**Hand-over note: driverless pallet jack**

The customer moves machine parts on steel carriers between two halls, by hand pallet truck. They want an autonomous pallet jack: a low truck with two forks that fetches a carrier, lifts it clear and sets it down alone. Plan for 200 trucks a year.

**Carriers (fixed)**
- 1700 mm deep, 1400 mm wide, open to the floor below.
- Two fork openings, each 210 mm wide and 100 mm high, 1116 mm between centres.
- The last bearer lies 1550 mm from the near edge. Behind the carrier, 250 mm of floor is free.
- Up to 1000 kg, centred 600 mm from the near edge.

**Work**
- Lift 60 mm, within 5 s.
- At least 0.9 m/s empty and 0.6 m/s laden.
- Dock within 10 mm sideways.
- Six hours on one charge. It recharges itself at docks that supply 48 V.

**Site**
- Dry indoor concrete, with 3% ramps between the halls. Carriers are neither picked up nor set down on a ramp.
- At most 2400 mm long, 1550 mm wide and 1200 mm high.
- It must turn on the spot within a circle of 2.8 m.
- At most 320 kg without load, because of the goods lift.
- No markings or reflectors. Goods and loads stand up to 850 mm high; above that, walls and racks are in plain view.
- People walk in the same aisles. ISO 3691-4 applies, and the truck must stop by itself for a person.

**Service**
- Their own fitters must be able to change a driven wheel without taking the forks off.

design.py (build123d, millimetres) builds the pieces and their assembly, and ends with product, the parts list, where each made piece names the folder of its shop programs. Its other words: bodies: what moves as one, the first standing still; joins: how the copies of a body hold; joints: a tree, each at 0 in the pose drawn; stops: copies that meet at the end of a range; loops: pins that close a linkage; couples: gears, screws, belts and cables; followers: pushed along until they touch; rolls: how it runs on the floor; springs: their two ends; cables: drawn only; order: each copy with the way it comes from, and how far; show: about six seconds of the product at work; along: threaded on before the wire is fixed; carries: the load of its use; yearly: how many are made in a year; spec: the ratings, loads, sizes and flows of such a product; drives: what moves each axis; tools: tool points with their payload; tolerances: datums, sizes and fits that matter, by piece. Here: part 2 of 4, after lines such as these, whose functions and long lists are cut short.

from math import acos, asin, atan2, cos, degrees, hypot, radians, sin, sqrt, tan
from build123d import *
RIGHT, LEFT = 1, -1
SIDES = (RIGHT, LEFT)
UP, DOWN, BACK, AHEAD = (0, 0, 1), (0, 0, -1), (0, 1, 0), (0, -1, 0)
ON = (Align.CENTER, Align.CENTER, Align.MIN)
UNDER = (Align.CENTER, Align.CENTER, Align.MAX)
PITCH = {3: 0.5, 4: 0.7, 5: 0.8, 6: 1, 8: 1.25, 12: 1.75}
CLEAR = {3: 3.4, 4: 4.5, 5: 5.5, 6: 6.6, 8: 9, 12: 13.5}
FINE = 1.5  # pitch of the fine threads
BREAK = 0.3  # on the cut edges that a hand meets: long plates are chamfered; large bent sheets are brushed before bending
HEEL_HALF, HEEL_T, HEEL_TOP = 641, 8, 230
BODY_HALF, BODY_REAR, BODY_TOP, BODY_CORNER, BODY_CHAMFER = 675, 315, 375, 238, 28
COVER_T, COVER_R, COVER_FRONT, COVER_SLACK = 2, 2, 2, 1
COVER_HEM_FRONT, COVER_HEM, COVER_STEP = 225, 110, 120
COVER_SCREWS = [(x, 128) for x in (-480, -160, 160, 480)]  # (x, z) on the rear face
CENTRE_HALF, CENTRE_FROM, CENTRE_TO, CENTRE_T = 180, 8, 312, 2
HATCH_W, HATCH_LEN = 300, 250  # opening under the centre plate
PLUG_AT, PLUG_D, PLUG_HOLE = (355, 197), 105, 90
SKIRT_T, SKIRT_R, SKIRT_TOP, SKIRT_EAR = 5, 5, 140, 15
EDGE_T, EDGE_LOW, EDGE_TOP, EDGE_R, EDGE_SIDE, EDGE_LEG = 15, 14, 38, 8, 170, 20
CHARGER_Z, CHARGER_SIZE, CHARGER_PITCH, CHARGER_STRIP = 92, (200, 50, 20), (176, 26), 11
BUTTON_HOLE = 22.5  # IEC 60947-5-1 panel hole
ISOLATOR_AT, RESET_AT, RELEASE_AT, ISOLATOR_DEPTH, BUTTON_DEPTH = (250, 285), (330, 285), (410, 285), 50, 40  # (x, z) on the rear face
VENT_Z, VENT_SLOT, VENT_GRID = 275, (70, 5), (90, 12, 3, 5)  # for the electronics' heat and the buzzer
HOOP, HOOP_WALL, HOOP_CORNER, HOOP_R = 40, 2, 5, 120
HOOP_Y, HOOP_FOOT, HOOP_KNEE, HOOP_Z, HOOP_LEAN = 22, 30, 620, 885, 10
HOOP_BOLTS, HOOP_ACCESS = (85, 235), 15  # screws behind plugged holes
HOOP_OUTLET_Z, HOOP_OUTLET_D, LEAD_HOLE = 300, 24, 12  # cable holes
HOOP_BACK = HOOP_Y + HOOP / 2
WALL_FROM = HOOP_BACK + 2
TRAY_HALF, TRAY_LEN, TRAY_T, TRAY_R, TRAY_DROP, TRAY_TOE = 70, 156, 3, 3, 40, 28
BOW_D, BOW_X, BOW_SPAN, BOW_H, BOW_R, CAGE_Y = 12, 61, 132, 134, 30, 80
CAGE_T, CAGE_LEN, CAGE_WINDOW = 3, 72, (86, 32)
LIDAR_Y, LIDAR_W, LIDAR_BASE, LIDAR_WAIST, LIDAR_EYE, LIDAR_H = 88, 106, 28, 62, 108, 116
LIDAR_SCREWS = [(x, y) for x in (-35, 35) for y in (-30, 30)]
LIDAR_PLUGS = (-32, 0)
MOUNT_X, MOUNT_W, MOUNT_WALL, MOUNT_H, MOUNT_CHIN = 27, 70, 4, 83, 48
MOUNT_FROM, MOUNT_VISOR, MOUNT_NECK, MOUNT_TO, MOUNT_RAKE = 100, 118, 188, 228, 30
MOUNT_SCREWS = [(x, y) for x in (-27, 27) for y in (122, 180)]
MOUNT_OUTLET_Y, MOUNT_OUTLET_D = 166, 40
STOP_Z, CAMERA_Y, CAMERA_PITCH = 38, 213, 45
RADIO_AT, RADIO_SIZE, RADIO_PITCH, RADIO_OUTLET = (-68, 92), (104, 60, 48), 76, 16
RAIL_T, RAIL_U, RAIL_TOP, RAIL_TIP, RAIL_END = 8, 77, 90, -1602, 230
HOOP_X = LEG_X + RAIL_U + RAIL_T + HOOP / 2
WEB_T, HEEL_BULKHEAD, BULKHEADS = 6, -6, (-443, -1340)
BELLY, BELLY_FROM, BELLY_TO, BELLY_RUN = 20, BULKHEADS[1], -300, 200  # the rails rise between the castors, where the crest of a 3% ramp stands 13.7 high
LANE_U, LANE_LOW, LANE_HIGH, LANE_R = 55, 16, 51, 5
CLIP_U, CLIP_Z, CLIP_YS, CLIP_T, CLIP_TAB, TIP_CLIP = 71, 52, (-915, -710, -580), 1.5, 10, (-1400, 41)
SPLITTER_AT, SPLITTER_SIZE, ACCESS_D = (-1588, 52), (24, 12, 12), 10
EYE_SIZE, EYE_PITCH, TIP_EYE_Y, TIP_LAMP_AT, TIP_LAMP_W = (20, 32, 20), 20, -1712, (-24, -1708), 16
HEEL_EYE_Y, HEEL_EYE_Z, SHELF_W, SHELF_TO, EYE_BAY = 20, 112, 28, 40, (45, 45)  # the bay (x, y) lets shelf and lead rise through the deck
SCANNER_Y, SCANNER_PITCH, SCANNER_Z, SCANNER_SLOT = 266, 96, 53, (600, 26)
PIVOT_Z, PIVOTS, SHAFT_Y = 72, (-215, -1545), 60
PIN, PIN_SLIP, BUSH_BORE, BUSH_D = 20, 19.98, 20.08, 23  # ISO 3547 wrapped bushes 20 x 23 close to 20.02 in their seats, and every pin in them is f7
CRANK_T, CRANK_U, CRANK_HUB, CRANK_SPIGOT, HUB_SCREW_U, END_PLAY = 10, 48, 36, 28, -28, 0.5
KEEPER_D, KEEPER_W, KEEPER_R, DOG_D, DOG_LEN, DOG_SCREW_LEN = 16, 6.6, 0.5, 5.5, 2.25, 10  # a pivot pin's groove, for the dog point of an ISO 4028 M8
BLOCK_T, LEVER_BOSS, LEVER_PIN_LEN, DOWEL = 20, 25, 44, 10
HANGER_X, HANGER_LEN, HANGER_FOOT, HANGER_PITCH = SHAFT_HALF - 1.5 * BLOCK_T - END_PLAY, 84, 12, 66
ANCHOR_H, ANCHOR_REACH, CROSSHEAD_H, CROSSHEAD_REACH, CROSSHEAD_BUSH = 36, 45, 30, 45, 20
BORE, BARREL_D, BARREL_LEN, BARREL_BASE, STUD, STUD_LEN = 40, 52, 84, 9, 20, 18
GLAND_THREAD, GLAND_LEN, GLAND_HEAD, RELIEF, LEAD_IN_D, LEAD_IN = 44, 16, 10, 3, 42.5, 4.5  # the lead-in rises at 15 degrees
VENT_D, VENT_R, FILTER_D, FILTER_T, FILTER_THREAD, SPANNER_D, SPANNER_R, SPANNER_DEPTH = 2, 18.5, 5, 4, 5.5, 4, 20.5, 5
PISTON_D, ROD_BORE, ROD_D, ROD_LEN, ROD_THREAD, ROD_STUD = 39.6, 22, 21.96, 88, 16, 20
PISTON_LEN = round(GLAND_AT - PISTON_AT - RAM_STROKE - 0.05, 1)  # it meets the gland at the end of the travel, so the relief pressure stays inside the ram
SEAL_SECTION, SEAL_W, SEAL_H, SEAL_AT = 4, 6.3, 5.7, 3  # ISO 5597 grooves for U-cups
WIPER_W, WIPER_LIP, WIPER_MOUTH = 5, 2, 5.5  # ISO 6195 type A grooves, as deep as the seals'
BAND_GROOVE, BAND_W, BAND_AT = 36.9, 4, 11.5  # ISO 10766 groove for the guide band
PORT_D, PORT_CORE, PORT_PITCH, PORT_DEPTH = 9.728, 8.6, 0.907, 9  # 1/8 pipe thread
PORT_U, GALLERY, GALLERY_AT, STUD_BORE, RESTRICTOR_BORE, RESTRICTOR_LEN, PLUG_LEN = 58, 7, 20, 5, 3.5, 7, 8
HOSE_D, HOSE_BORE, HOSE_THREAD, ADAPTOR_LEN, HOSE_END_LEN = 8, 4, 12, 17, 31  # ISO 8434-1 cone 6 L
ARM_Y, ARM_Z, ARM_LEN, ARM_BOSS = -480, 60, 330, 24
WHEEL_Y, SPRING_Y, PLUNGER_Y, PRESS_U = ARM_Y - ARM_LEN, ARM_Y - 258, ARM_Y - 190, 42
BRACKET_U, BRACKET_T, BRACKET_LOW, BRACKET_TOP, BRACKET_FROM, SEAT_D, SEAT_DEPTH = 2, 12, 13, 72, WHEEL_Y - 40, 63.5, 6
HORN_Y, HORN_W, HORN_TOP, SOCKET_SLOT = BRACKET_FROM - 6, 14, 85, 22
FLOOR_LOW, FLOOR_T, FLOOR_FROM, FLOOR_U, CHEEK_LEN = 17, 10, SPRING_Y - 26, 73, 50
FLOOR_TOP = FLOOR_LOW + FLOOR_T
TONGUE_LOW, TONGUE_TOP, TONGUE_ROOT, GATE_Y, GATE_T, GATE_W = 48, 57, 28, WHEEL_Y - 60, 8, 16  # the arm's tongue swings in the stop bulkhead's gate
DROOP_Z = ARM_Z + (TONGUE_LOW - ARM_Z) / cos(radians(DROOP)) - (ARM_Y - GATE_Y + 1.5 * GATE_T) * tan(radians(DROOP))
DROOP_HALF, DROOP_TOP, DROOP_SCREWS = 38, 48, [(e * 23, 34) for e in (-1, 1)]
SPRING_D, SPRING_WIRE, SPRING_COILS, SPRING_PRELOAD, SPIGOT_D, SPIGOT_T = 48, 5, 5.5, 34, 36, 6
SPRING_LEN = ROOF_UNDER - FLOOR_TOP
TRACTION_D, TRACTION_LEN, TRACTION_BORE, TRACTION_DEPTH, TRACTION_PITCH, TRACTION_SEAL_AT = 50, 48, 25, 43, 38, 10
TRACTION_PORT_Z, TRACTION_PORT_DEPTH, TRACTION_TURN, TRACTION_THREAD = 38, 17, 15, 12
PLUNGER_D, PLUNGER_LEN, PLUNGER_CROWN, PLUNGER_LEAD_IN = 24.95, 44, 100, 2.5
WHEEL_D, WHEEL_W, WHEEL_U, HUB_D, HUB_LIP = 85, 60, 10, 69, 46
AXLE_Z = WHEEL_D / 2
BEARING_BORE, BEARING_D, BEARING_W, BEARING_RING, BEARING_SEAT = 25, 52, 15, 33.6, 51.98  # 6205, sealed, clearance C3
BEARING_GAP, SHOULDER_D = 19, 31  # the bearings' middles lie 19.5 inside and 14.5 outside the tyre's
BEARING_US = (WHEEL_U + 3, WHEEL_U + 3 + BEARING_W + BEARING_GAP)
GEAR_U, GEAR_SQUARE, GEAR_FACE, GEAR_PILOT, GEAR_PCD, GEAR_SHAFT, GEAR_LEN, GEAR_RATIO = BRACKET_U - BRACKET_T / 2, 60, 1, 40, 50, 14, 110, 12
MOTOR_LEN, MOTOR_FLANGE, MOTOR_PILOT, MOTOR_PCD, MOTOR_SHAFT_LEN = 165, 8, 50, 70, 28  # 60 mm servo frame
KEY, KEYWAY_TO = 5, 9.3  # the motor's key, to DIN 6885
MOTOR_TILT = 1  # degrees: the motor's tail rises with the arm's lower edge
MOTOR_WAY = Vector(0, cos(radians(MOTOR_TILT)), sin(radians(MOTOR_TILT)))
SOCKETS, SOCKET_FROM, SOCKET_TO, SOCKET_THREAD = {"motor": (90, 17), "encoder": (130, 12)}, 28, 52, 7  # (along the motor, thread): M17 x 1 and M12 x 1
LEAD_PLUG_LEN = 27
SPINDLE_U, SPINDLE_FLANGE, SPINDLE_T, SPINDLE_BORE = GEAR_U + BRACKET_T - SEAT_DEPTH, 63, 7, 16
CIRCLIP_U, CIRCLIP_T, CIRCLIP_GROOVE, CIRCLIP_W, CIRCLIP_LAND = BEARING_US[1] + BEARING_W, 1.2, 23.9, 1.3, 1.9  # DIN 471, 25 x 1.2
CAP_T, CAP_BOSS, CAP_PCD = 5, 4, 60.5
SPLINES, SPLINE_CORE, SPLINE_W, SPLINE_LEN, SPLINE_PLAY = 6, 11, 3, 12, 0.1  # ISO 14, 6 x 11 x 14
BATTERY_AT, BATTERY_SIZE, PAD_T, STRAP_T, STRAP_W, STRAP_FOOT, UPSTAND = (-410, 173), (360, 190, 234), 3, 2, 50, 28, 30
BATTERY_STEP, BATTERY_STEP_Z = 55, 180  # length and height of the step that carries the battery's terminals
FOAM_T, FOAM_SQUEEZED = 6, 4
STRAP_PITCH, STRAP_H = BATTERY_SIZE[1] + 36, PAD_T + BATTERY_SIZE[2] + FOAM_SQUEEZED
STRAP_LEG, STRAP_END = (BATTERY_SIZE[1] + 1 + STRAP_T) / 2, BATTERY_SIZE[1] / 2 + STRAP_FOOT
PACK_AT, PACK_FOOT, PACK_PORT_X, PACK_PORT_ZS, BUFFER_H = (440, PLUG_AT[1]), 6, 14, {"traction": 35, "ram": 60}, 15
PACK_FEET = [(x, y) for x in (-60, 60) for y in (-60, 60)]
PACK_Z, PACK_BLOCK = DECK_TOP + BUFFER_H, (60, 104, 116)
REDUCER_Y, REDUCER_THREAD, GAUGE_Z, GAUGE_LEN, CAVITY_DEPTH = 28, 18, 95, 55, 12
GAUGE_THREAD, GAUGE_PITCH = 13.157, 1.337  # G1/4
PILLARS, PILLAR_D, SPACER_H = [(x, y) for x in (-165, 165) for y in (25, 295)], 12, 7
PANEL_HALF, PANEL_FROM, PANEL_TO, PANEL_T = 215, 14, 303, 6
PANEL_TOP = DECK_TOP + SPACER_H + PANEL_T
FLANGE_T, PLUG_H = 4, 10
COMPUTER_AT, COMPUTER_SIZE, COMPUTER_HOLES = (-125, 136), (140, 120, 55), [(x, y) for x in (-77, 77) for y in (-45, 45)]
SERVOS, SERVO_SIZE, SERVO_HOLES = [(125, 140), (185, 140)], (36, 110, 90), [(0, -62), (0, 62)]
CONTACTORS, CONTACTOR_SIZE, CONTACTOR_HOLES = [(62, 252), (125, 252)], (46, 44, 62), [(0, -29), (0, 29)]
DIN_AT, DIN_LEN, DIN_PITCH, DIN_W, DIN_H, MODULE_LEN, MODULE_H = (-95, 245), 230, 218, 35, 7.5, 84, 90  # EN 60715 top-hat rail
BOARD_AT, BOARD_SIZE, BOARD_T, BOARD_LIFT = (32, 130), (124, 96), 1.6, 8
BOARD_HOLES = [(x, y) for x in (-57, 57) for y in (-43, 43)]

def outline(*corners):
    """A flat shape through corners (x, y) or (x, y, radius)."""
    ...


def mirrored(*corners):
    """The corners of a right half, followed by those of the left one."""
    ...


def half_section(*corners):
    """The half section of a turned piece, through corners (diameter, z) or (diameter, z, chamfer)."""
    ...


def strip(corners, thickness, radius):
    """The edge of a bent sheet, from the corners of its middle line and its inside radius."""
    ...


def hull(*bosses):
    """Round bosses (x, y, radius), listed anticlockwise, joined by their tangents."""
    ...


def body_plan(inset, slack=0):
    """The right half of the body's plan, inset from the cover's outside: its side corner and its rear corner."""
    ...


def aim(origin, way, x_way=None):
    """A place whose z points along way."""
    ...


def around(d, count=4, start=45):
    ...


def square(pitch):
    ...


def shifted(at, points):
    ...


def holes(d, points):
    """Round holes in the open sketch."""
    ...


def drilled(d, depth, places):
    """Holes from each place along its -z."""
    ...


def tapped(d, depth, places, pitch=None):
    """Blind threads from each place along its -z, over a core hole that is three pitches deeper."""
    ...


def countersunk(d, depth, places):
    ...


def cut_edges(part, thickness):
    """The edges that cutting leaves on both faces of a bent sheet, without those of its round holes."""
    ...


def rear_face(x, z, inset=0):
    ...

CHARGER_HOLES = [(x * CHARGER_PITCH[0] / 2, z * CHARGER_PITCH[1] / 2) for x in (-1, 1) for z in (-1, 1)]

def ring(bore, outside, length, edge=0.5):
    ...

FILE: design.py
def make_piston_rod():
    """The piston carries a U-cup and a guide band, and its steel stays clear of the bore."""
    groove, end = BORE - 2 * SEAL_SECTION, ROD_LEN + ROD_STUD
    with BuildPart() as part:
        revolve(half_section((0, 0), (PISTON_D, 0, 1), (PISTON_D, SEAL_AT), (groove, SEAL_AT), (groove, SEAL_AT + SEAL_W), (PISTON_D, SEAL_AT + SEAL_W),
                             (PISTON_D, BAND_AT), (BAND_GROOVE, BAND_AT), (BAND_GROOVE, BAND_AT + BAND_W), (PISTON_D, BAND_AT + BAND_W),
                             (PISTON_D, PISTON_LEN, 0.5), (ROD_D, PISTON_LEN), (ROD_D, ROD_LEN, 1), (ROD_THREAD - 2.4, ROD_LEN), (ROD_THREAD - 2.4, ROD_LEN + RELIEF),
                             (ROD_THREAD, ROD_LEN + RELIEF), (ROD_THREAD, end, 1), (0, end)), Axis.Z)
    return part.part


def make_gland():
    """Guides the rod and holds the wiper. The rod side breathes through a filter; the two blind holes take a pin spanner."""
    top, neck, groove = GLAND_LEN + GLAND_HEAD, GLAND_LEN - RELIEF, ROD_BORE + 2 * SEAL_SECTION
    lip = top - WIPER_LIP
    with BuildPart() as part:
        revolve(half_section((ROD_BORE, 0, 0.5), (GLAND_THREAD, 0, 1), (GLAND_THREAD, neck), (GLAND_THREAD - 2.4, neck), (GLAND_THREAD - 2.4, GLAND_LEN),
                             (BARREL_D, GLAND_LEN), (BARREL_D, top, 1), (ROD_BORE + WIPER_MOUTH, top), (ROD_BORE + WIPER_MOUTH, lip), (groove, lip),
                             (groove, lip - WIPER_W), (ROD_BORE, lip - WIPER_W)), Axis.Z)
        tapped(FILTER_D, FILTER_THREAD, [(0, VENT_R, top)])
        with Locations((0, VENT_R, top - FILTER_THREAD - 3 * PITCH[FILTER_D])):
            CounterSinkHole(VENT_D / 2, (FILTER_D - PITCH[FILTER_D]) / 2, top, counter_sink_angle=118)
        drilled(SPANNER_D, SPANNER_DEPTH, [(e * SPANNER_R, 0, top) for e in (-1, 1)])
    return part.part


def make_crosshead():
    with BuildPart() as part:
        with BuildSketch(Plane.YZ):
            with Locations((0, (CROSSHEAD_H / 2 - CROSSHEAD_REACH) / 2)):
                Rectangle(CROSSHEAD_H, CROSSHEAD_REACH + CROSSHEAD_H / 2)
            holes(BUSH_D, [(0, 0)])
        extrude(amount=CRANK_U - END_PLAY, both=True)
        tapped(ROD_THREAD, ROD_STUD + 3, [aim((0, 0, -CROSSHEAD_REACH), DOWN)], FINE)
    return part.part


# ---------------------------------------------------------------- drive modules

GEAR_SCREWS = shifted((WHEEL_Y, AXLE_Z), around(GEAR_PCD, start=45 + MOTOR_TILT))


def along_motor(along):
    """The (y, z) of a point on the motor's axis, measured from its flange."""
    return WHEEL_Y + (GEAR_LEN + along) * MOTOR_WAY.Y, AXLE_Z + (GEAR_LEN + along) * MOTOR_WAY.Z


def make_drive_bracket(side=RIGHT):
    """The swing arm's web: the gearbox lies on its inner face and the spindle in the seat in its outer one. The motor's sockets reach through the slot,
    and run in it while the motor is drawn off the gearbox. Its horn meets a lowered fork before the tyre can."""
    rear, top, end = ARM_Y + ARM_BOSS, ARM_Z + ARM_BOSS, GATE_Y - 2 * GATE_T
    first, last = SOCKETS["motor"][0], SOCKETS["encoder"][0] + MOTOR_SHAFT_LEN + 2
    with BuildPart() as part:
        with BuildSketch(Plane.YZ):
            add(outline((end, TONGUE_LOW, 2), (GATE_Y - 2, TONGUE_LOW, 3), (BRACKET_FROM, TONGUE_ROOT, 6), (BRACKET_FROM, BRACKET_LOW, 8), (FLOOR_FROM, BRACKET_LOW),
                        (ARM_Y - CHEEK_LEN, FLOOR_LOW), (ARM_Y + 3, FLOOR_LOW, 6), (rear, ARM_Z - 12, 20), (rear, top, ARM_BOSS), (ARM_Y - 12, top, 20), (ARM_Y - 36, BRACKET_TOP, 20),
                        (HORN_Y + 2 * HORN_W, BRACKET_TOP, 6), (HORN_Y + HORN_W, HORN_TOP, 4), (HORN_Y, HORN_TOP, 4), (HORN_Y, TONGUE_TOP, 6), (end, TONGUE_TOP, 2)))
            holes(CRANK_HUB + 0.2, [(ARM_Y, ARM_Z)])
            holes(GEAR_PILOT, [(WHEEL_Y, AXLE_Z)])
            holes(CLEAR[5], GEAR_SCREWS)
            with Locations(along_motor((first + last) / 2)):
                SlotCenterToCenter(last - first, SOCKET_SLOT, rotation=MOTOR_TILT, mode=Mode.SUBTRACT)
        extrude(amount=BRACKET_T / 2, both=True)
        drilled(SEAT_D, SEAT_DEPTH, [aim((side * BRACKET_T / 2, WHEEL_Y, AXLE_Z), (side, 0, 0))])
    return part.part


def make_left_drive_bracket():
    return make_drive_bracket(LEFT)


def make_arm_floor():
    """A hard plate, stitch-welded to the web from both sides: the spring and the plunger stand on it, in line with the tyre. It is turned over for the left leg."""
    inner, narrow = BRACKET_U + BRACKET_T / 2, CRANK_U + BRACKET_T
    with BuildPart() as part:
        with BuildSketch():
            add(outline((inner, FLOOR_FROM), (FLOOR_U, FLOOR_FROM, 10), (FLOOR_U, PLUNGER_Y + 20, 20), (narrow, PLUNGER_Y + 55, 20), (narrow, ARM_Y), (inner, ARM_Y)))
            holes(6, [(PRESS_U, SPRING_Y)])
        extrude(amount=FLOOR_T / 2, both=True)
    return part.part


def make_arm_cheek():
    """Joins the floor to the hub's outer end, and so makes the arm stiff against the tyre's side force."""
    with BuildPart() as part:
        with BuildSketch(Plane.YZ):
            add(hull((ARM_Y, ARM_Z, ARM_BOSS), (ARM_Y - CHEEK_LEN + 3, FLOOR_TOP + 3, 3), (ARM_Y - 3, FLOOR_TOP + 3, 3)))
            holes(CRANK_SPIGOT + 0.2, [(ARM_Y, ARM_Z)])
        extrude(amount=BRACKET_T / 2, both=True)
    return part.part


def make_droop_stop():
    """Closes the gate under the arm's tongue. Without it the arm swings down, with the fork in place, for wheel and plugs;
    off its pin, the arm gives up its motor while gearbox and wheel stay on."""
    with BuildPart() as part:
        with BuildSketch(Plane.XZ):
            add(outline(*mirrored((DROOP_HALF, BELLY, 4), (DROOP_HALF, DROOP_TOP, 4), (GATE_W / 2, DROOP_TOP, 3), (GATE_W / 2, DROOP_Z, 1.5))))
            holes(CLEAR[8], DROOP_SCREWS)
        extrude(amount=GATE_T)
    return part.part


def make_traction_barrel():
    """Hangs mouth down under the roof, with a wiper and a U-cup below the plunger's guide; its port points along +y."""
    groove, mouth = TRACTION_BORE + 2 * SEAL_SECTION, TRACTION_BORE + WIPER_MOUTH
    port = [aim((0, TRACTION_D / 2, TRACTION_PORT_Z), BACK)]
    with BuildPart() as part:
        revolve(half_section((mouth, 0), (TRACTION_D, 0, 1), (TRACTION_D, TRACTION_LEN, 0.5), (0, TRACTION_LEN), (0, TRACTION_DEPTH), (TRACTION_BORE, TRACTION_DEPTH),
                             (TRACTION_BORE, TRACTION_SEAL_AT + SEAL_W), (groove, TRACTION_SEAL_AT + SEAL_W), (groove, TRACTION_SEAL_AT), (TRACTION_BORE, TRACTION_SEAL_AT),
                             (TRACTION_BORE, WIPER_LIP + WIPER_W), (groove, WIPER_LIP + WIPER_W), (groove, WIPER_LIP), (mouth, WIPER_LIP)), Axis.Z)
        drilled(PORT_D, PORT_DEPTH, port)
        drilled(PORT_CORE, TRACTION_PORT_DEPTH, port)
        tapped(5, TRACTION_THREAD, [(e * TRACTION_PITCH / 2, 0, TRACTION_LEN) for e in (-1, 1)])
    return part.part


def make_traction_plunger():
    """Its crowned foot rolls on the arm's floor as that tilts; its top is led in at 15 degrees for the seal."""
    rim = PLUNGER_CROWN - sqrt(PLUNGER_CROWN ** 2 - (PLUNGER_D / 2) ** 2)
    with BuildPart() as part:
        with BuildSketch(Plane.XZ):
            with BuildLine():
                Polyline((0, 0), (0, PLUNGER_LEN), (PLUNGER_D / 2 - 0.7, PLUNGER_LEN), (PLUNGER_D / 2, PLUNGER_LEN - PLUNGER_LEAD_IN), (PLUNGER_D / 2, rim))
                RadiusArc((PLUNGER_D / 2, rim), (0, 0), PLUNGER_CROWN)
            make_face()
        revolve(axis=Axis.Z)
    return part.part


def make_spindle():
    """The wheel's bearings sit on it between the shoulder and a retaining ring, and the gearbox shaft passes through it."""
    seat, groove = BEARING_US[0] - SPINDLE_U, CIRCLIP_U - SPINDLE_U
    end = groove + CIRCLIP_W + CIRCLIP_LAND
    with BuildPart() as part:
        revolve(half_section((SPINDLE_BORE, -2.5), (GEAR_PILOT - 0.04, -2.5, 0.5), (GEAR_PILOT - 0.04, 0), (SPINDLE_FLANGE, 0), (SPINDLE_FLANGE, SPINDLE_T),
                             (SHOULDER_D, SPINDLE_T), (SHOULDER_D, seat), (BEARING_BORE, seat), (BEARING_BORE, groove), (CIRCLIP_GROOVE, groove),
                             (CIRCLIP_GROOVE, groove + CIRCLIP_W), (BEARING_BORE, groove + CIRCLIP_W), (BEARING_BORE, end, 0.5), (SPINDLE_BORE, end)), Axis.Z)
        countersunk(5, SPINDLE_T, [(x, y, SPINDLE_T) for x, y in around(GEAR_PCD)])
    return part.part


def make_inner_spacer():
    return ring(BEARING_BORE + 0.2, SHOULDER_D, BEARING_GAP)


def make_outer_spacer():
    """Faced to one length with the inner one, so that the cap doesn't brace the bearings against each other."""
    return ring(HUB_LIP, BEARING_D - 0.1, BEARING_GAP)


def make_wheel_hub():
    """Both bearings and their spacers go in from the outer end, up to the lip. The rim is knurled to key the tyre."""
    lip = BEARING_US[0] - WHEEL_U
    with BuildPart() as part:
        revolve(half_section((HUB_LIP, 0), (HUB_D, 0), (HUB_D, WHEEL_W), (BEARING_SEAT, WHEEL_W, 0.5), (BEARING_SEAT, lip), (HUB_LIP, lip)), Axis.Z)
        tapped(4, 10, [(x, y, WHEEL_W) for x, y in around(CAP_PCD)])
    return part.part


def make_tyre():
    with BuildPart() as part:
        revolve(half_section((HUB_D, 0), (WHEEL_D, 0, 2), (WHEEL_D, WHEEL_W, 2), (HUB_D, WHEEL_W)), Axis.Z)
    return part.part


def spline(play=0):
    """The gearbox shaft's splined end, with play on every face."""
    with BuildSketch() as shape:
        with PolarLocations(0, SPLINES):
            Rectangle(GEAR_SHAFT / 2 + play, SPLINE_W + play, align=(Align.MIN, Align.CENTER))
        Circle(SPLINE_CORE / 2 + play)
    return shape.sketch


def make_drive_cap():
    """Floats on the gearbox shaft's greased spline, which so carries torque only; its spigot holds the bearings' outer rings."""
    spigot = CIRCLIP_U - WHEEL_U - WHEEL_W
    with BuildPart() as part:
        revolve(half_section((0, -CAP_BOSS), (HUB_LIP, -CAP_BOSS), (HUB_LIP, spigot), (BEARING_SEAT - 0.05, spigot, 0.5), (BEARING_SEAT - 0.05, 0), (HUB_D + 3, 0),
                             (HUB_D + 3, CAP_T, 0.5), (0, CAP_T)), Axis.Z)
        extrude(spline(SPLINE_PLAY), amount=CAP_T, both=True, mode=Mode.SUBTRACT)
        countersunk(4, CAP_T, [(x, y, CAP_T) for x, y in around(CAP_PCD)])
    return part.part


def make_spring_spigot():
    with BuildPart() as part:
        with BuildSketch():
            Circle(SPIGOT_D / 2)
            holes(CLEAR[6], [(0, 0)])
        extrude(amount=SPIGOT_T)
    return part.part


def make_drive_spring():
    with BuildPart() as part:
        Cylinder(SPRING_D / 2, SPRING_LEN, align=ON)
        Hole(SPRING_D / 2 - SPRING_WIRE)
    return part.part


# ---------------------------------------------------------------- covers, hoop and cage

def make_cover_top(brushed=True):
    side, rear = body_plan(0)
    bend, mid = COVER_FRONT + COVER_T + COVER_R, COVER_FRONT + COVER_T / 2
    with BuildPart() as part:
        with BuildSketch(Plane.XY.offset(BODY_TOP)):
            add(outline(*mirrored((HEEL_HALF, bend), (HEEL_HALF, WALL_FROM, 3), (side[0], WALL_FROM), (*side, COVER_R + COVER_T), (*rear, COVER_R + COVER_T))))
            with Locations((0, (CENTRE_FROM + CENTRE_TO) / 2)):
                RectangleRounded(HATCH_W, HATCH_LEN, 10, mode=Mode.SUBTRACT)
            holes(CLEAR[5], PILLARS)
            holes(PLUG_HOLE, [PLUG_AT])
        extrude(amount=-COVER_T)
        with BuildSketch(Plane.YZ):
            add(strip([(mid, COVER_HEM_FRONT), (mid, BODY_TOP - COVER_T / 2), (bend + 1, BODY_TOP - COVER_T / 2)], COVER_T, COVER_R))
        extrude(amount=HEEL_HALF, both=True)
        if brushed:
            underside = part.faces().filter_by(Plane.XY).sort_by(Axis.Z)[-2]
            seam = [edge for edge in underside.outer_wire().edges() if edge.center().Y > WALL_FROM + COVER_T]
            chamfer([edge for edge in cut_edges(part, COVER_T) if edge not in seam], BREAK)
    return part.part


def make_cover_wall(brushed=True):
    side, rear = body_plan(COVER_T / 2)
    with BuildPart() as part:
        with BuildSketch(Plane.XY.offset(COVER_HEM)):
            add(strip(mirrored((side[0], WALL_FROM), side, rear), COVER_T, COVER_R))
        extrude(amount=BODY_TOP - COVER_T - COVER_HEM)
        with BuildSketch(Plane.YZ):
            add(outline((0, 0), (COVER_STEP, 0), (COVER_STEP, COVER_HEM_FRONT, 3), (0, COVER_HEM_FRONT)))
        extrude(amount=BODY_HALF + 1, both=True, mode=Mode.SUBTRACT)
        drilled(CLEAR[5], COVER_T, [rear_face(*at) for at in COVER_SCREWS])
        drilled(BUTTON_HOLE, COVER_T, [rear_face(*at) for at in (ISOLATOR_AT, RESET_AT, RELEASE_AT)])
        with BuildSketch(Plane(rear_face(0, VENT_Z))):
            with GridLocations(*VENT_GRID):
                SlotOverall(*VENT_SLOT)
        extrude(amount=-COVER_T, mode=Mode.SUBTRACT)
        with BuildSketch(Plane(rear_face(0, CHARGER_Z))):
            RectangleRounded(CHARGER_SIZE[0] + 4, CHARGER_SIZE[1] + 4, 4)
        extrude(amount=-COVER_T, mode=Mode.SUBTRACT)
        if brushed:
            seam = part.edges().group_by(Axis.Z)[-1]
            chamfer([edge for edge in cut_edges(part, COVER_T) if edge not in seam], BREAK)
    return part.part


RADIO_SCREWS = [(RADIO_AT[0] + e * RADIO_PITCH / 2, RADIO_AT[1]) for e in (-1, 1)]


def make_centre_plate():
    with BuildPart() as part:
        with BuildSketch():
            add(outline(*mirrored((CENTRE_HALF, CENTRE_FROM, 3), (CENTRE_HALF, CENTRE_TO, 3))))
            holes(CLEAR[5], PILLARS)
            holes(CLEAR[4], RADIO_SCREWS + shifted((MOUNT_X, 0), MOUNT_SCREWS))
            holes(RADIO_OUTLET, [RADIO_AT])
            holes(MOUNT_OUTLET_D, [(MOUNT_X, MOUNT_OUTLET_Y)])
        extrude(amount=CENTRE_T)
    return part.part


STOP_WAY = Vector(0, -cos(radians(MOUNT_RAKE)), sin(radians(MOUNT_RAKE)))
STOP_SEAT = Vector(0, MOUNT_FROM + STOP_Z * tan(radians(MOUNT_RAKE)), STOP_Z)


def make_sensor_mount():
    """The stop button sits in its raked front under a visor; the depth camera looks out of its overhanging head."""
    rake, wall, roof = tan(radians(MOUNT_RAKE)), MOUNT_WALL, MOUNT_H - MOUNT_WALL
    front = MOUNT_FROM + wall / cos(radians(MOUNT_RAKE))
    with BuildPart() as part:
        with BuildSketch(Plane.YZ):
            add(outline((MOUNT_FROM, 0), (MOUNT_NECK, 0), (MOUNT_NECK, MOUNT_CHIN, 6), (MOUNT_TO, MOUNT_CHIN, 2), (MOUNT_TO, MOUNT_H, 2), (MOUNT_VISOR, MOUNT_H, 1.5),
                        (MOUNT_VISOR, roof - 2, 1.5), (MOUNT_FROM + (roof - 2) * rake, roof - 2, 3)))
        extrude(amount=MOUNT_W / 2, both=True)
        with BuildSketch(Plane.YZ):
            add(outline((front, 0), (MOUNT_NECK - wall, 0), (MOUNT_NECK - wall, MOUNT_CHIN + wall, 6), (MOUNT_TO, MOUNT_CHIN + wall), (MOUNT_TO, roof),
                        (front + roof * rake, roof)))
        extrude(amount=MOUNT_W / 2 - wall, both=True, mode=Mode.SUBTRACT)
        with Locations(*MOUNT_SCREWS):
            Box(11, 11, 14, align=ON)
        drilled(3.2, 12, [aim((x, y, 0), DOWN) for x, y in MOUNT_SCREWS])
        drilled(BUTTON_HOLE, wall, [aim(STOP_SEAT, STOP_WAY)])
        drilled(CLEAR[3], wall, [aim((e * CAMERA_PITCH / 2, CAMERA_Y, MOUNT_CHIN), DOWN) for e in (-1, 1)])
    return part.part


HOOP_SHOULDER = HOOP_X - (HOOP_Z - HOOP_KNEE) * tan(radians(HOOP_LEAN))
HOOP_LINE = mirrored((HOOP_X, HOOP_FOOT), (HOOP_X, HOOP_KNEE), (HOOP_SHOULDER, HOOP_Z))

def make_hoop():
    outer, inner = HOOP_X + HOOP / 2, HOOP_X - HOOP / 2
    with BuildPart() as part:
        with BuildLine(Plane.XZ):
            FilletPolyline(*HOOP_LINE, radius=HOOP_R)
        with BuildSketch(Plane.XY.offset(HOOP_FOOT)):
            with Locations((HOOP_X, 0)):
                RectangleRounded(HOOP, HOOP, HOOP_CORNER)
                RectangleRounded(HOOP - 2 * HOOP_WALL, HOOP - 2 * HOOP_WALL, HOOP_CORNER - HOOP_WALL, mode=Mode.SUBTRACT)
        sweep()
        drilled(HOOP_ACCESS, HOOP_WALL, [aim((s * outer, 0, z), (s, 0, 0)) for s in SIDES for z in HOOP_BOLTS])
        drilled(CLEAR[8], HOOP_WALL, [aim((s * inner, 0, z), (-s, 0, 0)) for s in SIDES for z in HOOP_BOLTS])
        drilled(HOOP_OUTLET_D, HOOP_WALL, [aim((-inner, 0, HOOP_OUTLET_Z), (1, 0, 0))])
        drilled(LEAD_HOLE, HOOP_WALL, [(x, 0, HOOP_Z + HOOP / 2) for x in LIDAR_PLUGS])
    return part.part


def make_lidar_tray():
    """Lies on the hoop; its two flanges bear against the hoop's back."""
    front, cheek = HOOP_Y - HOOP / 2, TRAY_HALF + TRAY_R + TRAY_T / 2
    rear = front + TRAY_LEN
    with BuildPart() as part:
        with BuildSketch(Plane.XZ.offset(-HOOP_BACK)):
            add(strip(mirrored((cheek, -TRAY_DROP), (cheek, -TRAY_T / 2)), TRAY_T, TRAY_R))
        extrude(amount=HOOP_BACK - rear)
        with BuildSketch(Plane.YZ):
            Polygon((HOOP_BACK + 30, -TRAY_DROP), (rear, -TRAY_DROP), (rear, -TRAY_TOE), align=None)
        extrude(amount=2 * TRAY_HALF, both=True, mode=Mode.SUBTRACT)
        with BuildSketch():
            add(outline(*mirrored((TRAY_HALF - 2, HOOP_BACK), (TRAY_HALF - 2, front, 6))))
        extrude(amount=-TRAY_T)
        drilled(CLEAR[5], TRAY_T, shifted((0, LIDAR_Y), LIDAR_SCREWS))
        drilled(LEAD_HOLE, TRAY_T, [(x, HOOP_Y) for x in LIDAR_PLUGS])
    return part.part


def make_cage_bow():
    with BuildPart() as part:
        with BuildLine(Plane.YZ):
            FilletPolyline(*mirrored((BOW_SPAN / 2, 0), (BOW_SPAN / 2, BOW_H)), radius=BOW_R)
        with BuildSketch():
            with Locations((0, BOW_SPAN / 2)):
                Circle(BOW_D / 2)
        sweep()
    return part.part


def make_cage_plate():
    with BuildPart() as part:
        with BuildSketch():
            Rectangle(2 * BOW_X - BOW_D, CAGE_LEN)
            RectangleRounded(*CAGE_WINDOW, 6, mode=Mode.SUBTRACT)
        extrude(amount=CAGE_T / 2, both=True)
    return part.part


# ---------------------------------------------------------------- holders of battery and electronics

def make_battery_tray():
    x, wide = BATTERY_SIZE[0] / 2 + STRAP_T + STRAP_T / 2, BATTERY_SIZE[1] / 2
    with BuildPart() as part:
        with BuildSketch(Plane.XZ):
            add(strip(mirrored((x, UPSTAND), (x, STRAP_T / 2)), STRAP_T, STRAP_T))
        extrude(amount=wide, both=True)
        with BuildSketch():
            RectangleRounded(STRAP_W, 2 * STRAP_END, 4)
        extrude(amount=STRAP_T)
        drilled(CLEAR[6], STRAP_T, [(0, e * STRAP_PITCH / 2, STRAP_T) for e in (-1, 1)])
        drilled(CLEAR[12], STRAP_T, [(-HANGER_X - BATTERY_AT[0], SHAFT_Y + HANGER_PITCH / 2 - BATTERY_AT[1], STRAP_T)])  # clears a hanger screw's tip
    return part.part


def make_strap_pad():
    """Foam under the strap, squeezed by a third: it takes up the battery's tolerance and presses it down."""
    with BuildPart() as part:
        with BuildSketch():
            RectangleRounded(STRAP_W - 4, BATTERY_SIZE[1] - 30, 5)
        extrude(amount=-FOAM_T)
    return part.part


def make_battery_pad():
    with BuildPart() as part:
        with BuildSketch():
            RectangleRounded(BATTERY_SIZE[0] - 2, BATTERY_SIZE[1] - 2, 5)
        extrude(amount=PAD_T)
    return part.part


def make_battery_strap():
    low = STRAP_T / 2
    with BuildPart() as part:
        with BuildSketch(Plane.YZ):
            add(strip(mirrored((STRAP_END, low), (STRAP_LEG, low), (STRAP_LEG, low + STRAP_H)), STRAP_T, STRAP_T))
        extrude(amount=STRAP_W / 2, both=True)
        drilled(CLEAR[6], STRAP_T, [(0, e * STRAP_PITCH / 2, STRAP_T) for e in (-1, 1)])
    return part.part


UNIT_SCREWS = shifted(COMPUTER_AT, COMPUTER_HOLES) + [p for at in SERVOS for p in shifted(at, SERVO_HOLES)] + [p for at in CONTACTORS for p in shifted(at, CONTACTOR_HOLES)]
DIN_SCREWS = [(DIN_AT[0] + e * DIN_PITCH / 2, DIN_AT[1]) for e in (-1, 1)]
STANDOFFS = shifted(BOARD_AT, BOARD_HOLES)


def make_electronics_plate():
    with BuildPart() as part:
        with BuildSketch():
            add(outline(*mirrored((*EYE_BAY, 6), (EYE_BAY[0], PANEL_FROM, 3), (PANEL_HALF, PANEL_FROM, 5), (PANEL_HALF, PANEL_TO, 5))))
            holes(CLEAR[5], PILLARS)
            holes(4, UNIT_SCREWS + DIN_SCREWS)
            holes(3, STANDOFFS)
        extrude(amount=-PANEL_T)
    return part.part


def make_spacer():
    with BuildPart() as part:
        Cylinder(PILLAR_D / 2, SPACER_H, align=ON)
        Hole(CLEAR[5] / 2)
    return part.part


def make_pillar():
    """Carries the cover and the centre plate."""
    length = BODY_TOP - COVER_T - PANEL_TOP
    with BuildPart() as part:
        Cylinder(PILLAR_D / 2, length, align=ON)
        tapped(5, 12, [aim((0, 0, 0), DOWN), aim((0, 0, length), UP)])
    return part.part


def make_io_board():
    with BuildPart() as part:
        with BuildSketch():
            Rectangle(*BOARD_SIZE)
            holes(3.2, BOARD_HOLES)
        extrude(amount=BOARD_T)
    return part.part


# ---------------------------------------------------------------- standard parts

def hexagon(across, z):
    with BuildSketch() as shape:
        RegularPolygon(across / 2, 6, major_radius=False)
    return Plane.XY.offset(z) * shape.sketch


KEY_SIZE = {3: 2.5, 4: 3, 5: 4, 6: 5, 8: 6, 12: 10}


def cap_screw(d, length):
    head = {3: 5.5, 4: 7, 5: 8.5, 6: 10, 8: 13, 12: 18}[d]
    with BuildPart() as part:
        revolve(half_section((0, -length), (d, -length, d / 10), (d, 0), (head, 0), (head, d, d / 10), (0, d)), Axis.Z)
        extrude(hexagon(KEY_SIZE[d], d), -0.55 * d, mode=Mode.SUBTRACT)
    return part.part


def button_screw(d, length):
    head, high = 1.9 * d, 0.55 * d
    with BuildPart() as part:
        revolve(half_section((0, -length), (d, -length, d / 10), (d, 0), (head, 0), (head, 0.15 * high), (0.8 * head, 0.62 * high), (0.45 * head, high), (0, high)), Axis.Z)
        extrude(hexagon(0.6 * d, high), -0.7 * high, mode=Mode.SUBTRACT)
    return part.part


def sunk_screw(d, length):
    head = 2.24 * d
    with BuildPart() as part:
        revolve(half_section((0, -length), (d, -length, d / 10), (d, (d - head) / 2), (head, 0), (0, 0)), Axis.Z)
        extrude(hexagon(0.63 * d, 0), -0.4 * d, mode=Mode.SUBTRACT)
    return part.part


def set_screw(d, length):
    with BuildPart() as part:
        revolve(half_section((0, -length), (d, -length, 0.6), (d, 0), (0, 0)), Axis.Z)
        extrude(hexagon(d / 2, 0), -0.4 * d, mode=Mode.SUBTRACT)
    return part.part


def dog_screw():
    with BuildPart() as part:
        revolve(half_section((0, -DOG_SCREW_LEN), (DOG_D, -DOG_SCREW_LEN), (DOG_D, DOG_LEN - DOG_SCREW_LEN), (8, DOG_LEN - DOG_SCREW_LEN, 0.6), (8, 0), (0, 0)), Axis.Z)
        extrude(hexagon(4, 0), -3, mode=Mode.SUBTRACT)
    return part.part


def nut(d, across, high):
    with BuildPart() as part:
        extrude(hexagon(across, 0), high)
        Hole(d / 2)
    return part.part


def retaining_ring():
    """As it sits in its groove, with its two eyes toward +x."""
    eyes = [(CIRCLIP_GROOVE / 2 + 1.8, e * 4.2) for e in (-1, 1)]
    with BuildPart() as part:
        with BuildSketch():
            with Locations((-0.6, 0)):
                Circle(CIRCLIP_GROOVE / 2 + 2.4)
            with Locations(*eyes):
                Circle(2.3)
            holes(CIRCLIP_GROOVE, [(0, 0)])
            holes(2, eyes)
            Rectangle(CIRCLIP_GROOVE, 3.6, align=(Align.MIN, Align.CENTER), mode=Mode.SUBTRACT)
        extrude(amount=CIRCLIP_T)
    return part.part


def turned(*corners):
    with BuildPart() as part:
        revolve(half_section(*corners), Axis.Z)
    return part.part


def o_ring(bore, cord):
    with BuildPart() as part:
        Torus((bore + cord) / 2, cord / 2)
    return part.part


def spring_pin():
    with BuildPart() as part:
        revolve(half_section((DOWEL - 4, 0), (DOWEL + 0.08, 0, 1), (DOWEL + 0.08, 2 * LEVER_BOSS, 1), (DOWEL - 4, 2 * LEVER_BOSS)), Axis.Z)
        Box(DOWEL, 1, 2 * LEVER_BOSS, align=(Align.MIN, Align.CENTER, Align.MIN), mode=Mode.SUBTRACT)
    return part.part


def u_cup(bore):
    """Its heel stands on z = 0; the lips are drawn free, wider than the groove."""
    outside = bore + 2 * SEAL_SECTION
    return turned((bore + 0.4, 0), (outside - 0.4, 0), (outside + 0.8, SEAL_H - 0.7), (outside - 1.6, SEAL_H), (bore + SEAL_SECTION, SEAL_H / 2), (bore + 1.6, SEAL_H),
                  (bore - 0.8, SEAL_H - 0.7))


def rod_wiper(rod):
    """Its back stands on z = 0, and its lip reaches out through the groove's mouth."""
    outside, tip = rod + 2 * SEAL_SECTION, WIPER_W + WIPER_LIP
    return turned((rod + 1, 0), (outside + 0.4, 0), (outside + 0.4, WIPER_W), (rod + WIPER_MOUTH - 0.5, WIPER_W), (rod + 1, tip), (rod - 0.6, tip), (rod + 1, WIPER_W - 1))


def guide_band():
    with BuildPart() as part:
        add(turned((BAND_GROOVE, 0), (BORE - 0.04, 0), (BORE - 0.04, BAND_W - 0.1), (BAND_GROOVE, BAND_W - 0.1)))
        Box(BORE, 1.5, BAND_W, align=(Align.MIN, Align.CENTER, Align.MIN), mode=Mode.SUBTRACT)
    return part.part


def restrictor_valve():
    with BuildPart() as part:
        add(set_screw(PORT_D, RESTRICTOR_LEN))
        Hole(RESTRICTOR_BORE / 2)
    return part.part


def hose_adaptor():
    with BuildPart() as part:
        revolve(half_section((0, -7), (PORT_D, -7, 0.6), (PORT_D, 2), (HOSE_THREAD, 2), (HOSE_THREAD, ADAPTOR_LEN), (0, ADAPTOR_LEN)), Axis.Z)
        extrude(hexagon(14, 2), 5)
        Hole(HOSE_BORE / 2)
    return part.part


def hose_end():
    """Swivel nut and crimped ferrule; the adaptor ends on z = 0."""
    with BuildPart() as part:
        Cylinder(6.5, HOSE_END_LEN, align=ON)
        extrude(hexagon(14, -8), 14)
        drilled(HOSE_THREAD, 8, [(0, 0, 0)])
        Hole(HOSE_BORE / 2)
    return part.part


def standoff():
    with BuildPart() as part:
        extrude(hexagon(5.5, 0), BOARD_LIFT)
        Cylinder(1.5, 5, align=UNDER)
        drilled(3, 6, [(0, 0, BOARD_LIFT)])
    return part.part


def filler_plug():
    neck = PLUG_HOLE - 0.3
    with BuildPart() as part:
        revolve(half_section((0, 3), (PLUG_D - 12, 3), (PLUG_D, 1), (PLUG_D, 0), (neck, 0), (neck, -COVER_T - 0.1), (PLUG_HOLE + 1.2, -COVER_T - 0.1), (neck - 1, -9),
                             (neck - 2.6, -9), (neck - 2.6, 1), (0, 1)), Axis.Z)
        with PolarLocations(neck / 2, 12):
            Box(8, 3, 9, align=UNDER, mode=Mode.SUBTRACT)
    return part.part


def grommet(hole, plate, bore, lip):
    rim = hole + 2 * lip
    return turned((bore, -lip), (rim, -lip), (rim, 0), (hole, 0), (hole, plate), (rim, plate), (rim, plate + lip), (bore, plate + lip))


def lane_trim():
    """Rubber edging round a bulkhead's cable lane."""
    lane = lambda by: outline((RAIL_U, LANE_LOW - by), (RAIL_U, LANE_HIGH + by), (LANE_U - by, LANE_HIGH + by, LANE_R + by), (LANE_U - by, LANE_LOW - by, LANE_R + by))
    with BuildPart() as part:
        for by, half, mode in ((3, WEB_T / 2 + 1.5, Mode.ADD), (4, WEB_T / 2, Mode.SUBTRACT), (0, WEB_T / 2, Mode.ADD), (-1.5, WEB_T, Mode.SUBTRACT)):
            extrude(Plane.XZ * lane(by), amount=half, both=True, mode=mode)
    return part.part


def cable_clip():
    """A loop round the cable, on a tab that lies on z = 0 with its screw at the origin."""
    loop = (-CLIP_TAB, RAIL_U - CLIP_U)
    with BuildPart() as part:
        with BuildSketch(Plane.XZ):
            add(outline((5, 0), (5, CLIP_T), (loop[0] + 3, CLIP_T), (loop[0] + 3, loop[1]), (loop[0] - 3, loop[1]), (loop[0] - 3, 0)))
            with Locations(loop):
                Circle(3.6)
            holes(4.2, [loop])
        extrude(amount=5, both=True)
        drilled(CLEAR[4], CLIP_T, [(0, 0, CLIP_T)])
    return part.part


def splitter():
    """A T with three sockets, on a tab that lies on z = 0 with its screw at the origin."""
    length, width, high = SPLITTER_SIZE
    with BuildPart() as part:
        Box(width, width, CLIP_T, align=ON)
        with Locations((width, 0, 0)):
            Box(width, length, high, align=ON)
        drilled(CLEAR[4], CLIP_T, [(0, 0, CLIP_T)])
    return part.part


def tube_plug():
    inside = HOOP - 2 * HOOP_WALL
    with BuildPart() as part:
        with BuildSketch():
            RectangleRounded(HOOP, HOOP, HOOP_CORNER)
        extrude(amount=-3)
        with BuildSketch():
            RectangleRounded(inside, inside, HOOP_CORNER - HOOP_WALL)
            Rectangle(inside - 5, inside - 5, mode=Mode.SUBTRACT)
        extrude(amount=14)
    return part.part


# ---------------------------------------------------------------- bought units

def castor_plate(plate, holes, race, **_):
    with BuildPart() as part:
        with BuildSketch():
            RectangleRounded(holes + 18, holes + 18, 8)
        extrude(amount=-plate)
        Cylinder(race / 2, plate + 7, align=UNDER)
        drilled(race - 10, 4.2, [(0, 0, -plate + 0.1)])
        drilled(race - 20, 7, [(0, 0, -plate)])
        drilled(CLEAR[6], plate, square(holes))
    return part.part


def castor_fork(wheel, trail, high, plate, race, **_):
    axle, neck = wheel / 2 - high, -plate - 7.2
    with BuildPart() as part:
        revolve(half_section((0, -plate), (race - 10.1, -plate), (race - 10.1, -plate - 4), (race - 20.1, -plate - 4), (race - 20.1, neck), (race - 6, neck),
                             (race - 6, neck - 2.5), (0, neck - 2.5)), Axis.Z)
        with BuildSketch(Plane.YZ):
            Polygon((-race / 3, neck), (trail - 12, axle), (trail + 12, axle), (race / 3, neck), align=None)
            with Locations((trail, axle)):
                Circle(12)
                Circle(6.05, mode=Mode.SUBTRACT)
        extrude(amount=5, both=True)
    return part.part


def castor_wheels(wheel, tread, **_):
    inner, outer = 5.3, 5.3 + tread
    return turned((0, -outer + 2), (wheel - 16, -outer + 2), (wheel - 14, -outer), (wheel, -outer, 2), (wheel, -inner, 2), (12, -inner),
                  (12, inner), (wheel, inner, 2), (wheel, outer, 2), (wheel - 14, outer), (wheel - 16, outer - 2), (0, outer - 2))


GEAR_MID = -GEAR_FACE - GEAR_SQUARE / 2
GEAR_PLANE = Plane((0, 0, GEAR_MID), x_dir=(1, 0, 0), z_dir=BACK)


def gear_case():
    """Its output points along z and its input along y."""
    with BuildPart() as part:
        with Locations((0, 0, GEAR_MID)):
            Box(GEAR_SQUARE, GEAR_SQUARE, GEAR_SQUARE)
        chamfer(part.edges().filter_by(Axis.Z), 3)
        Cylinder(GEAR_SQUARE / 2 - 0.5, GEAR_FACE, align=UNDER)
        Cylinder(GEAR_PILOT / 2 - 0.01, 3, align=ON)
        with BuildSketch(GEAR_PLANE):
            Circle(GEAR_SQUARE / 2 - 1)
        extrude(amount=GEAR_LEN)
        with BuildSketch(GEAR_PLANE.offset(GEAR_LEN)):
            RectangleRounded(GEAR_SQUARE, GEAR_SQUARE, 4)
        extrude(amount=-15)
        drilled(46, 34.2, [(0, 0, -14)])
        drilled(GEAR_SHAFT + 0.05, 58, [(0, 0, 3)])
        for d, start, depth in ((MOTOR_PILOT + 0.03, GEAR_LEN, 3.5), (24.05, GEAR_LEN, GEAR_LEN - 15), (46, 76.1, 36.2)):
            drilled(d, depth, [GEAR_PLANE.offset(start).location])
        drilled(5, 13, around(GEAR_PCD))
        drilled(5, 12, [GEAR_PLANE.offset(GEAR_LEN).location * Location(p) for p in around(MOTOR_PCD)])
    return part.part


def gear_output():
    end, shaft = WHEEL_U + WHEEL_W + CAP_T - GEAR_U, GEAR_SHAFT - 0.02
    with BuildPart() as part:
        revolve(half_section((0, -54), (shaft, -54), (shaft, -48), (44, -48), (44, GEAR_MID - 11), (28, GEAR_MID - 7), (shaft, GEAR_MID - 7), (shaft, -18),
                             (22, -18), (22, -14.1), (shaft, -14.1), (shaft, end, 1), (0, end)), Axis.Z)
        with BuildSketch(Plane.XY.offset(end)):
            Circle(GEAR_SHAFT)
            add(spline(), mode=Mode.SUBTRACT)
        extrude(amount=-SPLINE_LEN, mode=Mode.SUBTRACT)
    return part.part


def gear_input():
    """Bevel pinion, planetary stage and the keyed sleeve for the motor's shaft."""
    with BuildPart() as part:
        revolve(half_section((0, 14), (13, 14), (21, 22), (21, 26), (24, 26), (24, 40), (44, 40), (44, 76), (24, 76), (24, GEAR_LEN - 5), (GEAR_SHAFT, GEAR_LEN - 5),
                             (GEAR_SHAFT, GEAR_LEN - 30), (0, GEAR_LEN - 30)), Axis.Z)
        with Locations((KEYWAY_TO / 2, 0, GEAR_LEN - 5)):
            Box(KEYWAY_TO, KEY, 25, align=UNDER, mode=Mode.SUBTRACT)
    return part.part


def motor_case():
    """Stator, brake and encoder in one housing along z, with both sockets toward -y."""
    with BuildPart() as part:
        with BuildSketch():
            RectangleRounded(GEAR_SQUARE, GEAR_SQUARE, 4)
            holes(CLEAR[5], around(MOTOR_PCD))
        extrude(amount=MOTOR_FLANGE)
        Cylinder(MOTOR_PILOT / 2, 3, align=UNDER)
        for start, end, size in ((MOTOR_FLANGE, 100, GEAR_SQUARE), (100, 140, GEAR_SQUARE - 2), (140, MOTOR_LEN, GEAR_SQUARE - 6)):
            with BuildSketch(Plane.XY.offset(start)):
                Rectangle(size, size)
                with Locations(*square(GEAR_SQUARE - 2)):
                    RectangleRounded(21, 21, 5, mode=Mode.SUBTRACT)
            extrude(amount=end - start)
        for z, d in SOCKETS.values():
            with Locations(aim((0, -SOCKET_FROM, z), AHEAD)):
                Cylinder(d / 2, SOCKET_TO - SOCKET_FROM, align=ON)
        drilled(GEAR_SHAFT + 0.05, 153, [(0, 0, 150)])
        drilled(33, 70.2, [(0, 0, 90.1)])
        drilled(42, 5, [(0, 0, 120.5)])
    return part.part


def motor_rotor():
    """Keyed shaft, magnets and brake disc."""
    with BuildPart() as part:
        revolve(half_section((0, -MOTOR_SHAFT_LEN), (GEAR_SHAFT, -MOTOR_SHAFT_LEN, 0.5), (GEAR_SHAFT, 20), (32, 20), (32, 90), (GEAR_SHAFT, 90), (GEAR_SHAFT, 116), (40, 116), (40, 120),
                             (GEAR_SHAFT, 120), (GEAR_SHAFT, 149), (0, 149)), Axis.Z)
        with Locations((GEAR_SHAFT / 2, 0, -6)):
            Box(4, KEY, 20, align=UNDER)
    return part.part


def lead_plug(d):
    """A keyed plug, moulded on its lead, with its coupling ring; the socket ends on z = 0."""
    grip = SOCKET_THREAD
    return turned((0, 0), (d, 0), (d, -grip), (d + 5, -grip, 0.5), (d + 5, grip, 0.5), (d, grip), (d, LEAD_PLUG_LEN - 8), (d - 4, LEAD_PLUG_LEN), (0, LEAD_PLUG_LEN))


PACK_VALVE = (0, -15, 165)
REDUCER_SEAT, GAUGE_SEAT = aim((0, REDUCER_Y, PACK_BLOCK[2]), UP), aim((0, -PACK_BLOCK[1] / 2, GAUGE_Z), AHEAD)


def power_pack():
    """Tank with filler, valve block with four outlets and the lowering valve, and the motor.
    The two traction outlets lie behind the reducing valve's cavity, and the pressure sensor's port lies between them."""
    axis = Plane((0, 0, 62), z_dir=(1, 0, 0))
    with BuildPart() as part:
        with BuildSketch():
            RectangleRounded(144, 144, 10)
            holes(CLEAR[6], PACK_FEET)
        extrude(amount=PACK_FOOT)
        Box(*PACK_BLOCK, align=ON)
        with Locations(axis):
            add(turned((0, -160), (104, -160, 8), (104, -29), (90, -29), (90, 160, 3), (70, 160), (70, 178, 4), (0, 178)))
        with Locations((PLUG_AT[0] - PACK_AT[0], 0, 105)):
            add(turned((0, 0), (22, 0), (22, 45), (36, 45), (36, 62, 3), (0, 62)))
        with Locations((*PACK_VALVE[:2], 115)):
            Cylinder(17, PACK_VALVE[2] - 115, align=ON)
        with Locations(*[aim((s * PACK_PORT_X, -PACK_BLOCK[1] / 2, z), AHEAD) for s in SIDES for z in PACK_PORT_ZS.values()]):
            Cylinder(8, 14, align=ON)
        with Locations((130, 0, 100)):
            Box(30, 40, 22, align=ON)
        drilled(REDUCER_THREAD, CAVITY_DEPTH + 3, [REDUCER_SEAT])
        drilled(GAUGE_THREAD, CAVITY_DEPTH + 3, [GAUGE_SEAT])
    return part.part


def screw_in_unit(d, *body):
    with BuildPart() as part:
        revolve(half_section((0, -CAVITY_DEPTH), (d, -CAVITY_DEPTH, 1), (d, 10), *body), Axis.Z)
        extrude(hexagon(22, 0), 10)
    return part.part


def battery():
    with BuildPart() as part:
        Box(*BATTERY_SIZE, align=ON)
        fillet(part.edges().filter_by(Axis.Z) + part.edges().group_by(Axis.Z)[-1], 5)
        with Locations((BATTERY_SIZE[0] / 2, 0, BATTERY_STEP_Z)):
            Box(2 * BATTERY_STEP, BATTERY_SIZE[0], BATTERY_SIZE[2], align=ON, mode=Mode.SUBTRACT)
        with Locations((BATTERY_SIZE[0] / 2 - 30, 0, BATTERY_STEP_Z)):
            Box(40, 120, 18, align=ON)
    return part.part


def flanged_unit(size, screws, plugs, fins=0):
    """A housing on a base flange, with a terminal block for each (x, y, length, width) on its top."""
    reach = [max(size[k] / 2, max(abs(p[k]) for p in screws) + 6) for k in (0, 1)]
    with BuildPart() as part:
        with BuildSketch():
            RectangleRounded(2 * reach[0], 2 * reach[1], 3)
            holes(CLEAR[4], screws)
        extrude(amount=FLANGE_T)
        Box(*size, align=ON)
        if fins:
            with Locations((0, 0, size[2])), GridLocations(size[0] / fins, 1, fins, 1):
                Box(size[0] / fins / 2, size[1] / 2, 12, align=UNDER, mode=Mode.SUBTRACT)
        for x, y, length, width in plugs:
            with Locations((x, y, size[2])):
                Box(length, width, PLUG_H, align=ON)
    return part.part


def din_rail():
    with BuildPart() as part:
        with BuildSketch(Plane.YZ):
            add(outline(*mirrored((13.5, 0), (13.5, DIN_H - 1), (DIN_W / 2, DIN_H - 1), (DIN_W / 2, DIN_H), (12.5, DIN_H), (12.5, 1))))
        extrude(amount=DIN_LEN / 2, both=True)
        drilled(CLEAR[4], 1, [(e * DIN_PITCH / 2, 0, 1) for e in (-1, 1)])
    return part.part


def din_module(width):
    """A housing whose two sprung latches catch under the rail's lips."""
    half, lip = MODULE_LEN / 2, DIN_W / 2
    with BuildPart() as part:
        with BuildSketch(Plane.YZ):
            add(outline(*mirrored((lip + 0.05, DIN_H), (lip + 0.05, DIN_H - 1), (lip - 0.6, DIN_H - 1), (lip + 0.4, 3), (lip + 1.2, 3), (lip + 1.2, 20), (lip + 3, 20),
                                  (lip + 3, 3), (half, 3), (half, MODULE_H), (half - 20, MODULE_H), (half - 20, MODULE_H + PLUG_H))))
        extrude(amount=width / 2, both=True)
    return part.part


def photo_eye():
    """Looks along -y; its lead leaves at the side."""
    with BuildPart() as part:
        Box(*EYE_SIZE)
        with Locations(aim((0, -EYE_SIZE[1] / 2, 0), AHEAD)):
            Cylinder(6, 1, align=ON)
        with Locations(aim((EYE_SIZE[0] / 2, 0, 0), (1, 0, 0))):
            Cylinder(4, 5, align=ON)
        drilled(CLEAR[3], EYE_SIZE[2], [(0, e * EYE_PITCH / 2, EYE_SIZE[2] / 2) for e in (-1, 1)])
    return part.part


def tip_lamp():
    """Shines on the floor under the nose; it is fixed like the sensor beside it."""
    with BuildPart() as part:
        Box(TIP_LAMP_W, *EYE_SIZE[1:], align=UNDER)
        fillet(part.edges().filter_by(Axis.Z), 3)
        with Locations((0, 0, -EYE_SIZE[2])):
            add(turned((0, 0), (12, 0), (12, -3, 1.5), (0, -3)))
        drilled(CLEAR[3], EYE_SIZE[2], [(0, e * EYE_PITCH / 2, 0) for e in (-1, 1)])
    return part.part


def edge_section():
    """Its back lies on x = 0."""
    return Plane.XZ * outline((0, EDGE_LOW), (EDGE_T, EDGE_LOW, EDGE_R), (EDGE_T, EDGE_TOP, EDGE_R), (0, EDGE_TOP))


def safety_edge(length):
    """A straight length along y; no length is bent."""
    with BuildPart() as part:
        extrude(edge_section(), amount=length / 2, both=True)
    return part.part


def edge_corner(angle):
    """Moulded to its angle, it joins the contacts of two lengths round a corner of the skirt at the origin: one arrives along +y, the other turns left."""
    with BuildPart() as part:
        with BuildLine():
            FilletPolyline((0, -EDGE_LEG), (0, 0), (-EDGE_LEG * sin(radians(angle)), EDGE_LEG * cos(radians(angle))), radius=SKIRT_R + SKIRT_T)
        sweep(Pos(Y=-EDGE_LEG) * edge_section())
    return part.part


def scanner():
    with BuildPart() as part:
        Box(80, 80, 40, align=UNDER)
        fillet(part.edges().filter_by(Axis.Z), 10)
        revolve(half_section((0, -39), (72, -39), (56, -70), (62, -70), (62, -76, 2), (0, -76)), Axis.Z)
        with BuildSketch():
            RectangleRounded(SCANNER_PITCH + 16, 40, 5)
            holes(CLEAR[5], [(e * SCANNER_PITCH / 2, 0) for e in (-1, 1)])
        extrude(amount=-FLANGE_T)
    return part.part


def charging_block():
    length, width, high = CHARGER_SIZE
    with BuildPart() as part:
        with BuildSketch():
            RectangleRounded(length, width, 3)
        extrude(amount=high)
        with Locations(*[(0, e * CHARGER_STRIP, high - 3) for e in (-1, 1)]):
            add(charging_strip(), mode=Mode.SUBTRACT)
        with Locations(*[(x, y, high) for x, y in CHARGER_HOLES]):
            CounterBoreHole(CLEAR[5] / 2, 5, high / 2)
    return part.part


def charging_strip():
    with BuildPart() as part:
        Box(110, 14, 4, align=ON)
        Box(114, 18, 2, align=UNDER)
    return part.part


def panel_switch(head, high, deep):
    """A switch for a 22 mm hole: its head on z = 0, thread and contacts below."""
    return turned((0, -deep), (20, -deep), (20, -14), (22, -14), (22, 0), (29, 0), (29, high / 3), (min(head, 22), high / 3), (min(head, 22), high / 2),
                  (head, high / 2), (head, high - 3), (head - 8, high), (0, high))


def isolator():
    """Its body stands behind the panel, whose outside is z = 0; its neck and key come through the hole."""
    with BuildPart() as part:
        revolve(half_section((0, -ISOLATOR_DEPTH), (44, -ISOLATOR_DEPTH, 3), (44, -COVER_T), (22, -COVER_T), (22, 7, 0.5), (0, 7)), Axis.Z)
        Box(5, 20, 13, align=ON)
    return part.part


def depth_camera():
    with BuildPart() as part:
        Box(60, 26, 25, align=ON)
        fillet(part.edges().filter_by(Axis.Y), 4)
        drilled(10, 1, [aim((x, 13, 12.5), BACK) for x in (-19, 0, 19)])
        drilled(3, 7, [aim((e * CAMERA_PITCH / 2, 0, 0), DOWN) for e in (-1, 1)])
    return part.part


def radio():
    """A wireless client with its two stub aerials."""
    length, width, high = RADIO_SIZE
    with BuildPart() as part:
        Box(*RADIO_SIZE, align=ON)
        fillet(part.edges().filter_by(Axis.Z), 4)
        with Locations(*[(8 - length / 2, e * (width / 2 - 8), high) for e in (-1, 1)]):
            add(turned((0, 0), (14, 0), (14, 8), (10, 8), (10, 18, 2), (0, 18)))
        drilled(4, 10, [aim((e * RADIO_PITCH / 2, 0, 0), DOWN) for e in (-1, 1)])
    return part.part


def lidar_base():
    with BuildPart() as part:
        with BuildSketch():
            RectangleRounded(LIDAR_W, LIDAR_W, 20)
        extrude(amount=LIDAR_BASE)
        drilled(5, 10, [aim((x, y, 0), DOWN) for x, y in LIDAR_SCREWS])
    return part.part


def lidar_housing():
    with BuildPart() as part:
        with BuildSketch(Plane.XY.offset(LIDAR_BASE)):
            RectangleRounded(LIDAR_W, LIDAR_W, 20)
        extrude(amount=16)
        revolve(half_section((0, LIDAR_BASE), (LIDAR_W - 2, LIDAR_BASE), (LIDAR_W - 2, LIDAR_BASE + 18), (80, LIDAR_WAIST), (40, LIDAR_WAIST), (40, LIDAR_EYE),
                             (92, LIDAR_EYE), (92, LIDAR_H, 3), (0, LIDAR_H)), Axis.Z)
    return part.part


def lidar_window():
    return turned((70, LIDAR_WAIST), (74, LIDAR_WAIST), (80, LIDAR_EYE), (76, LIDAR_EYE))
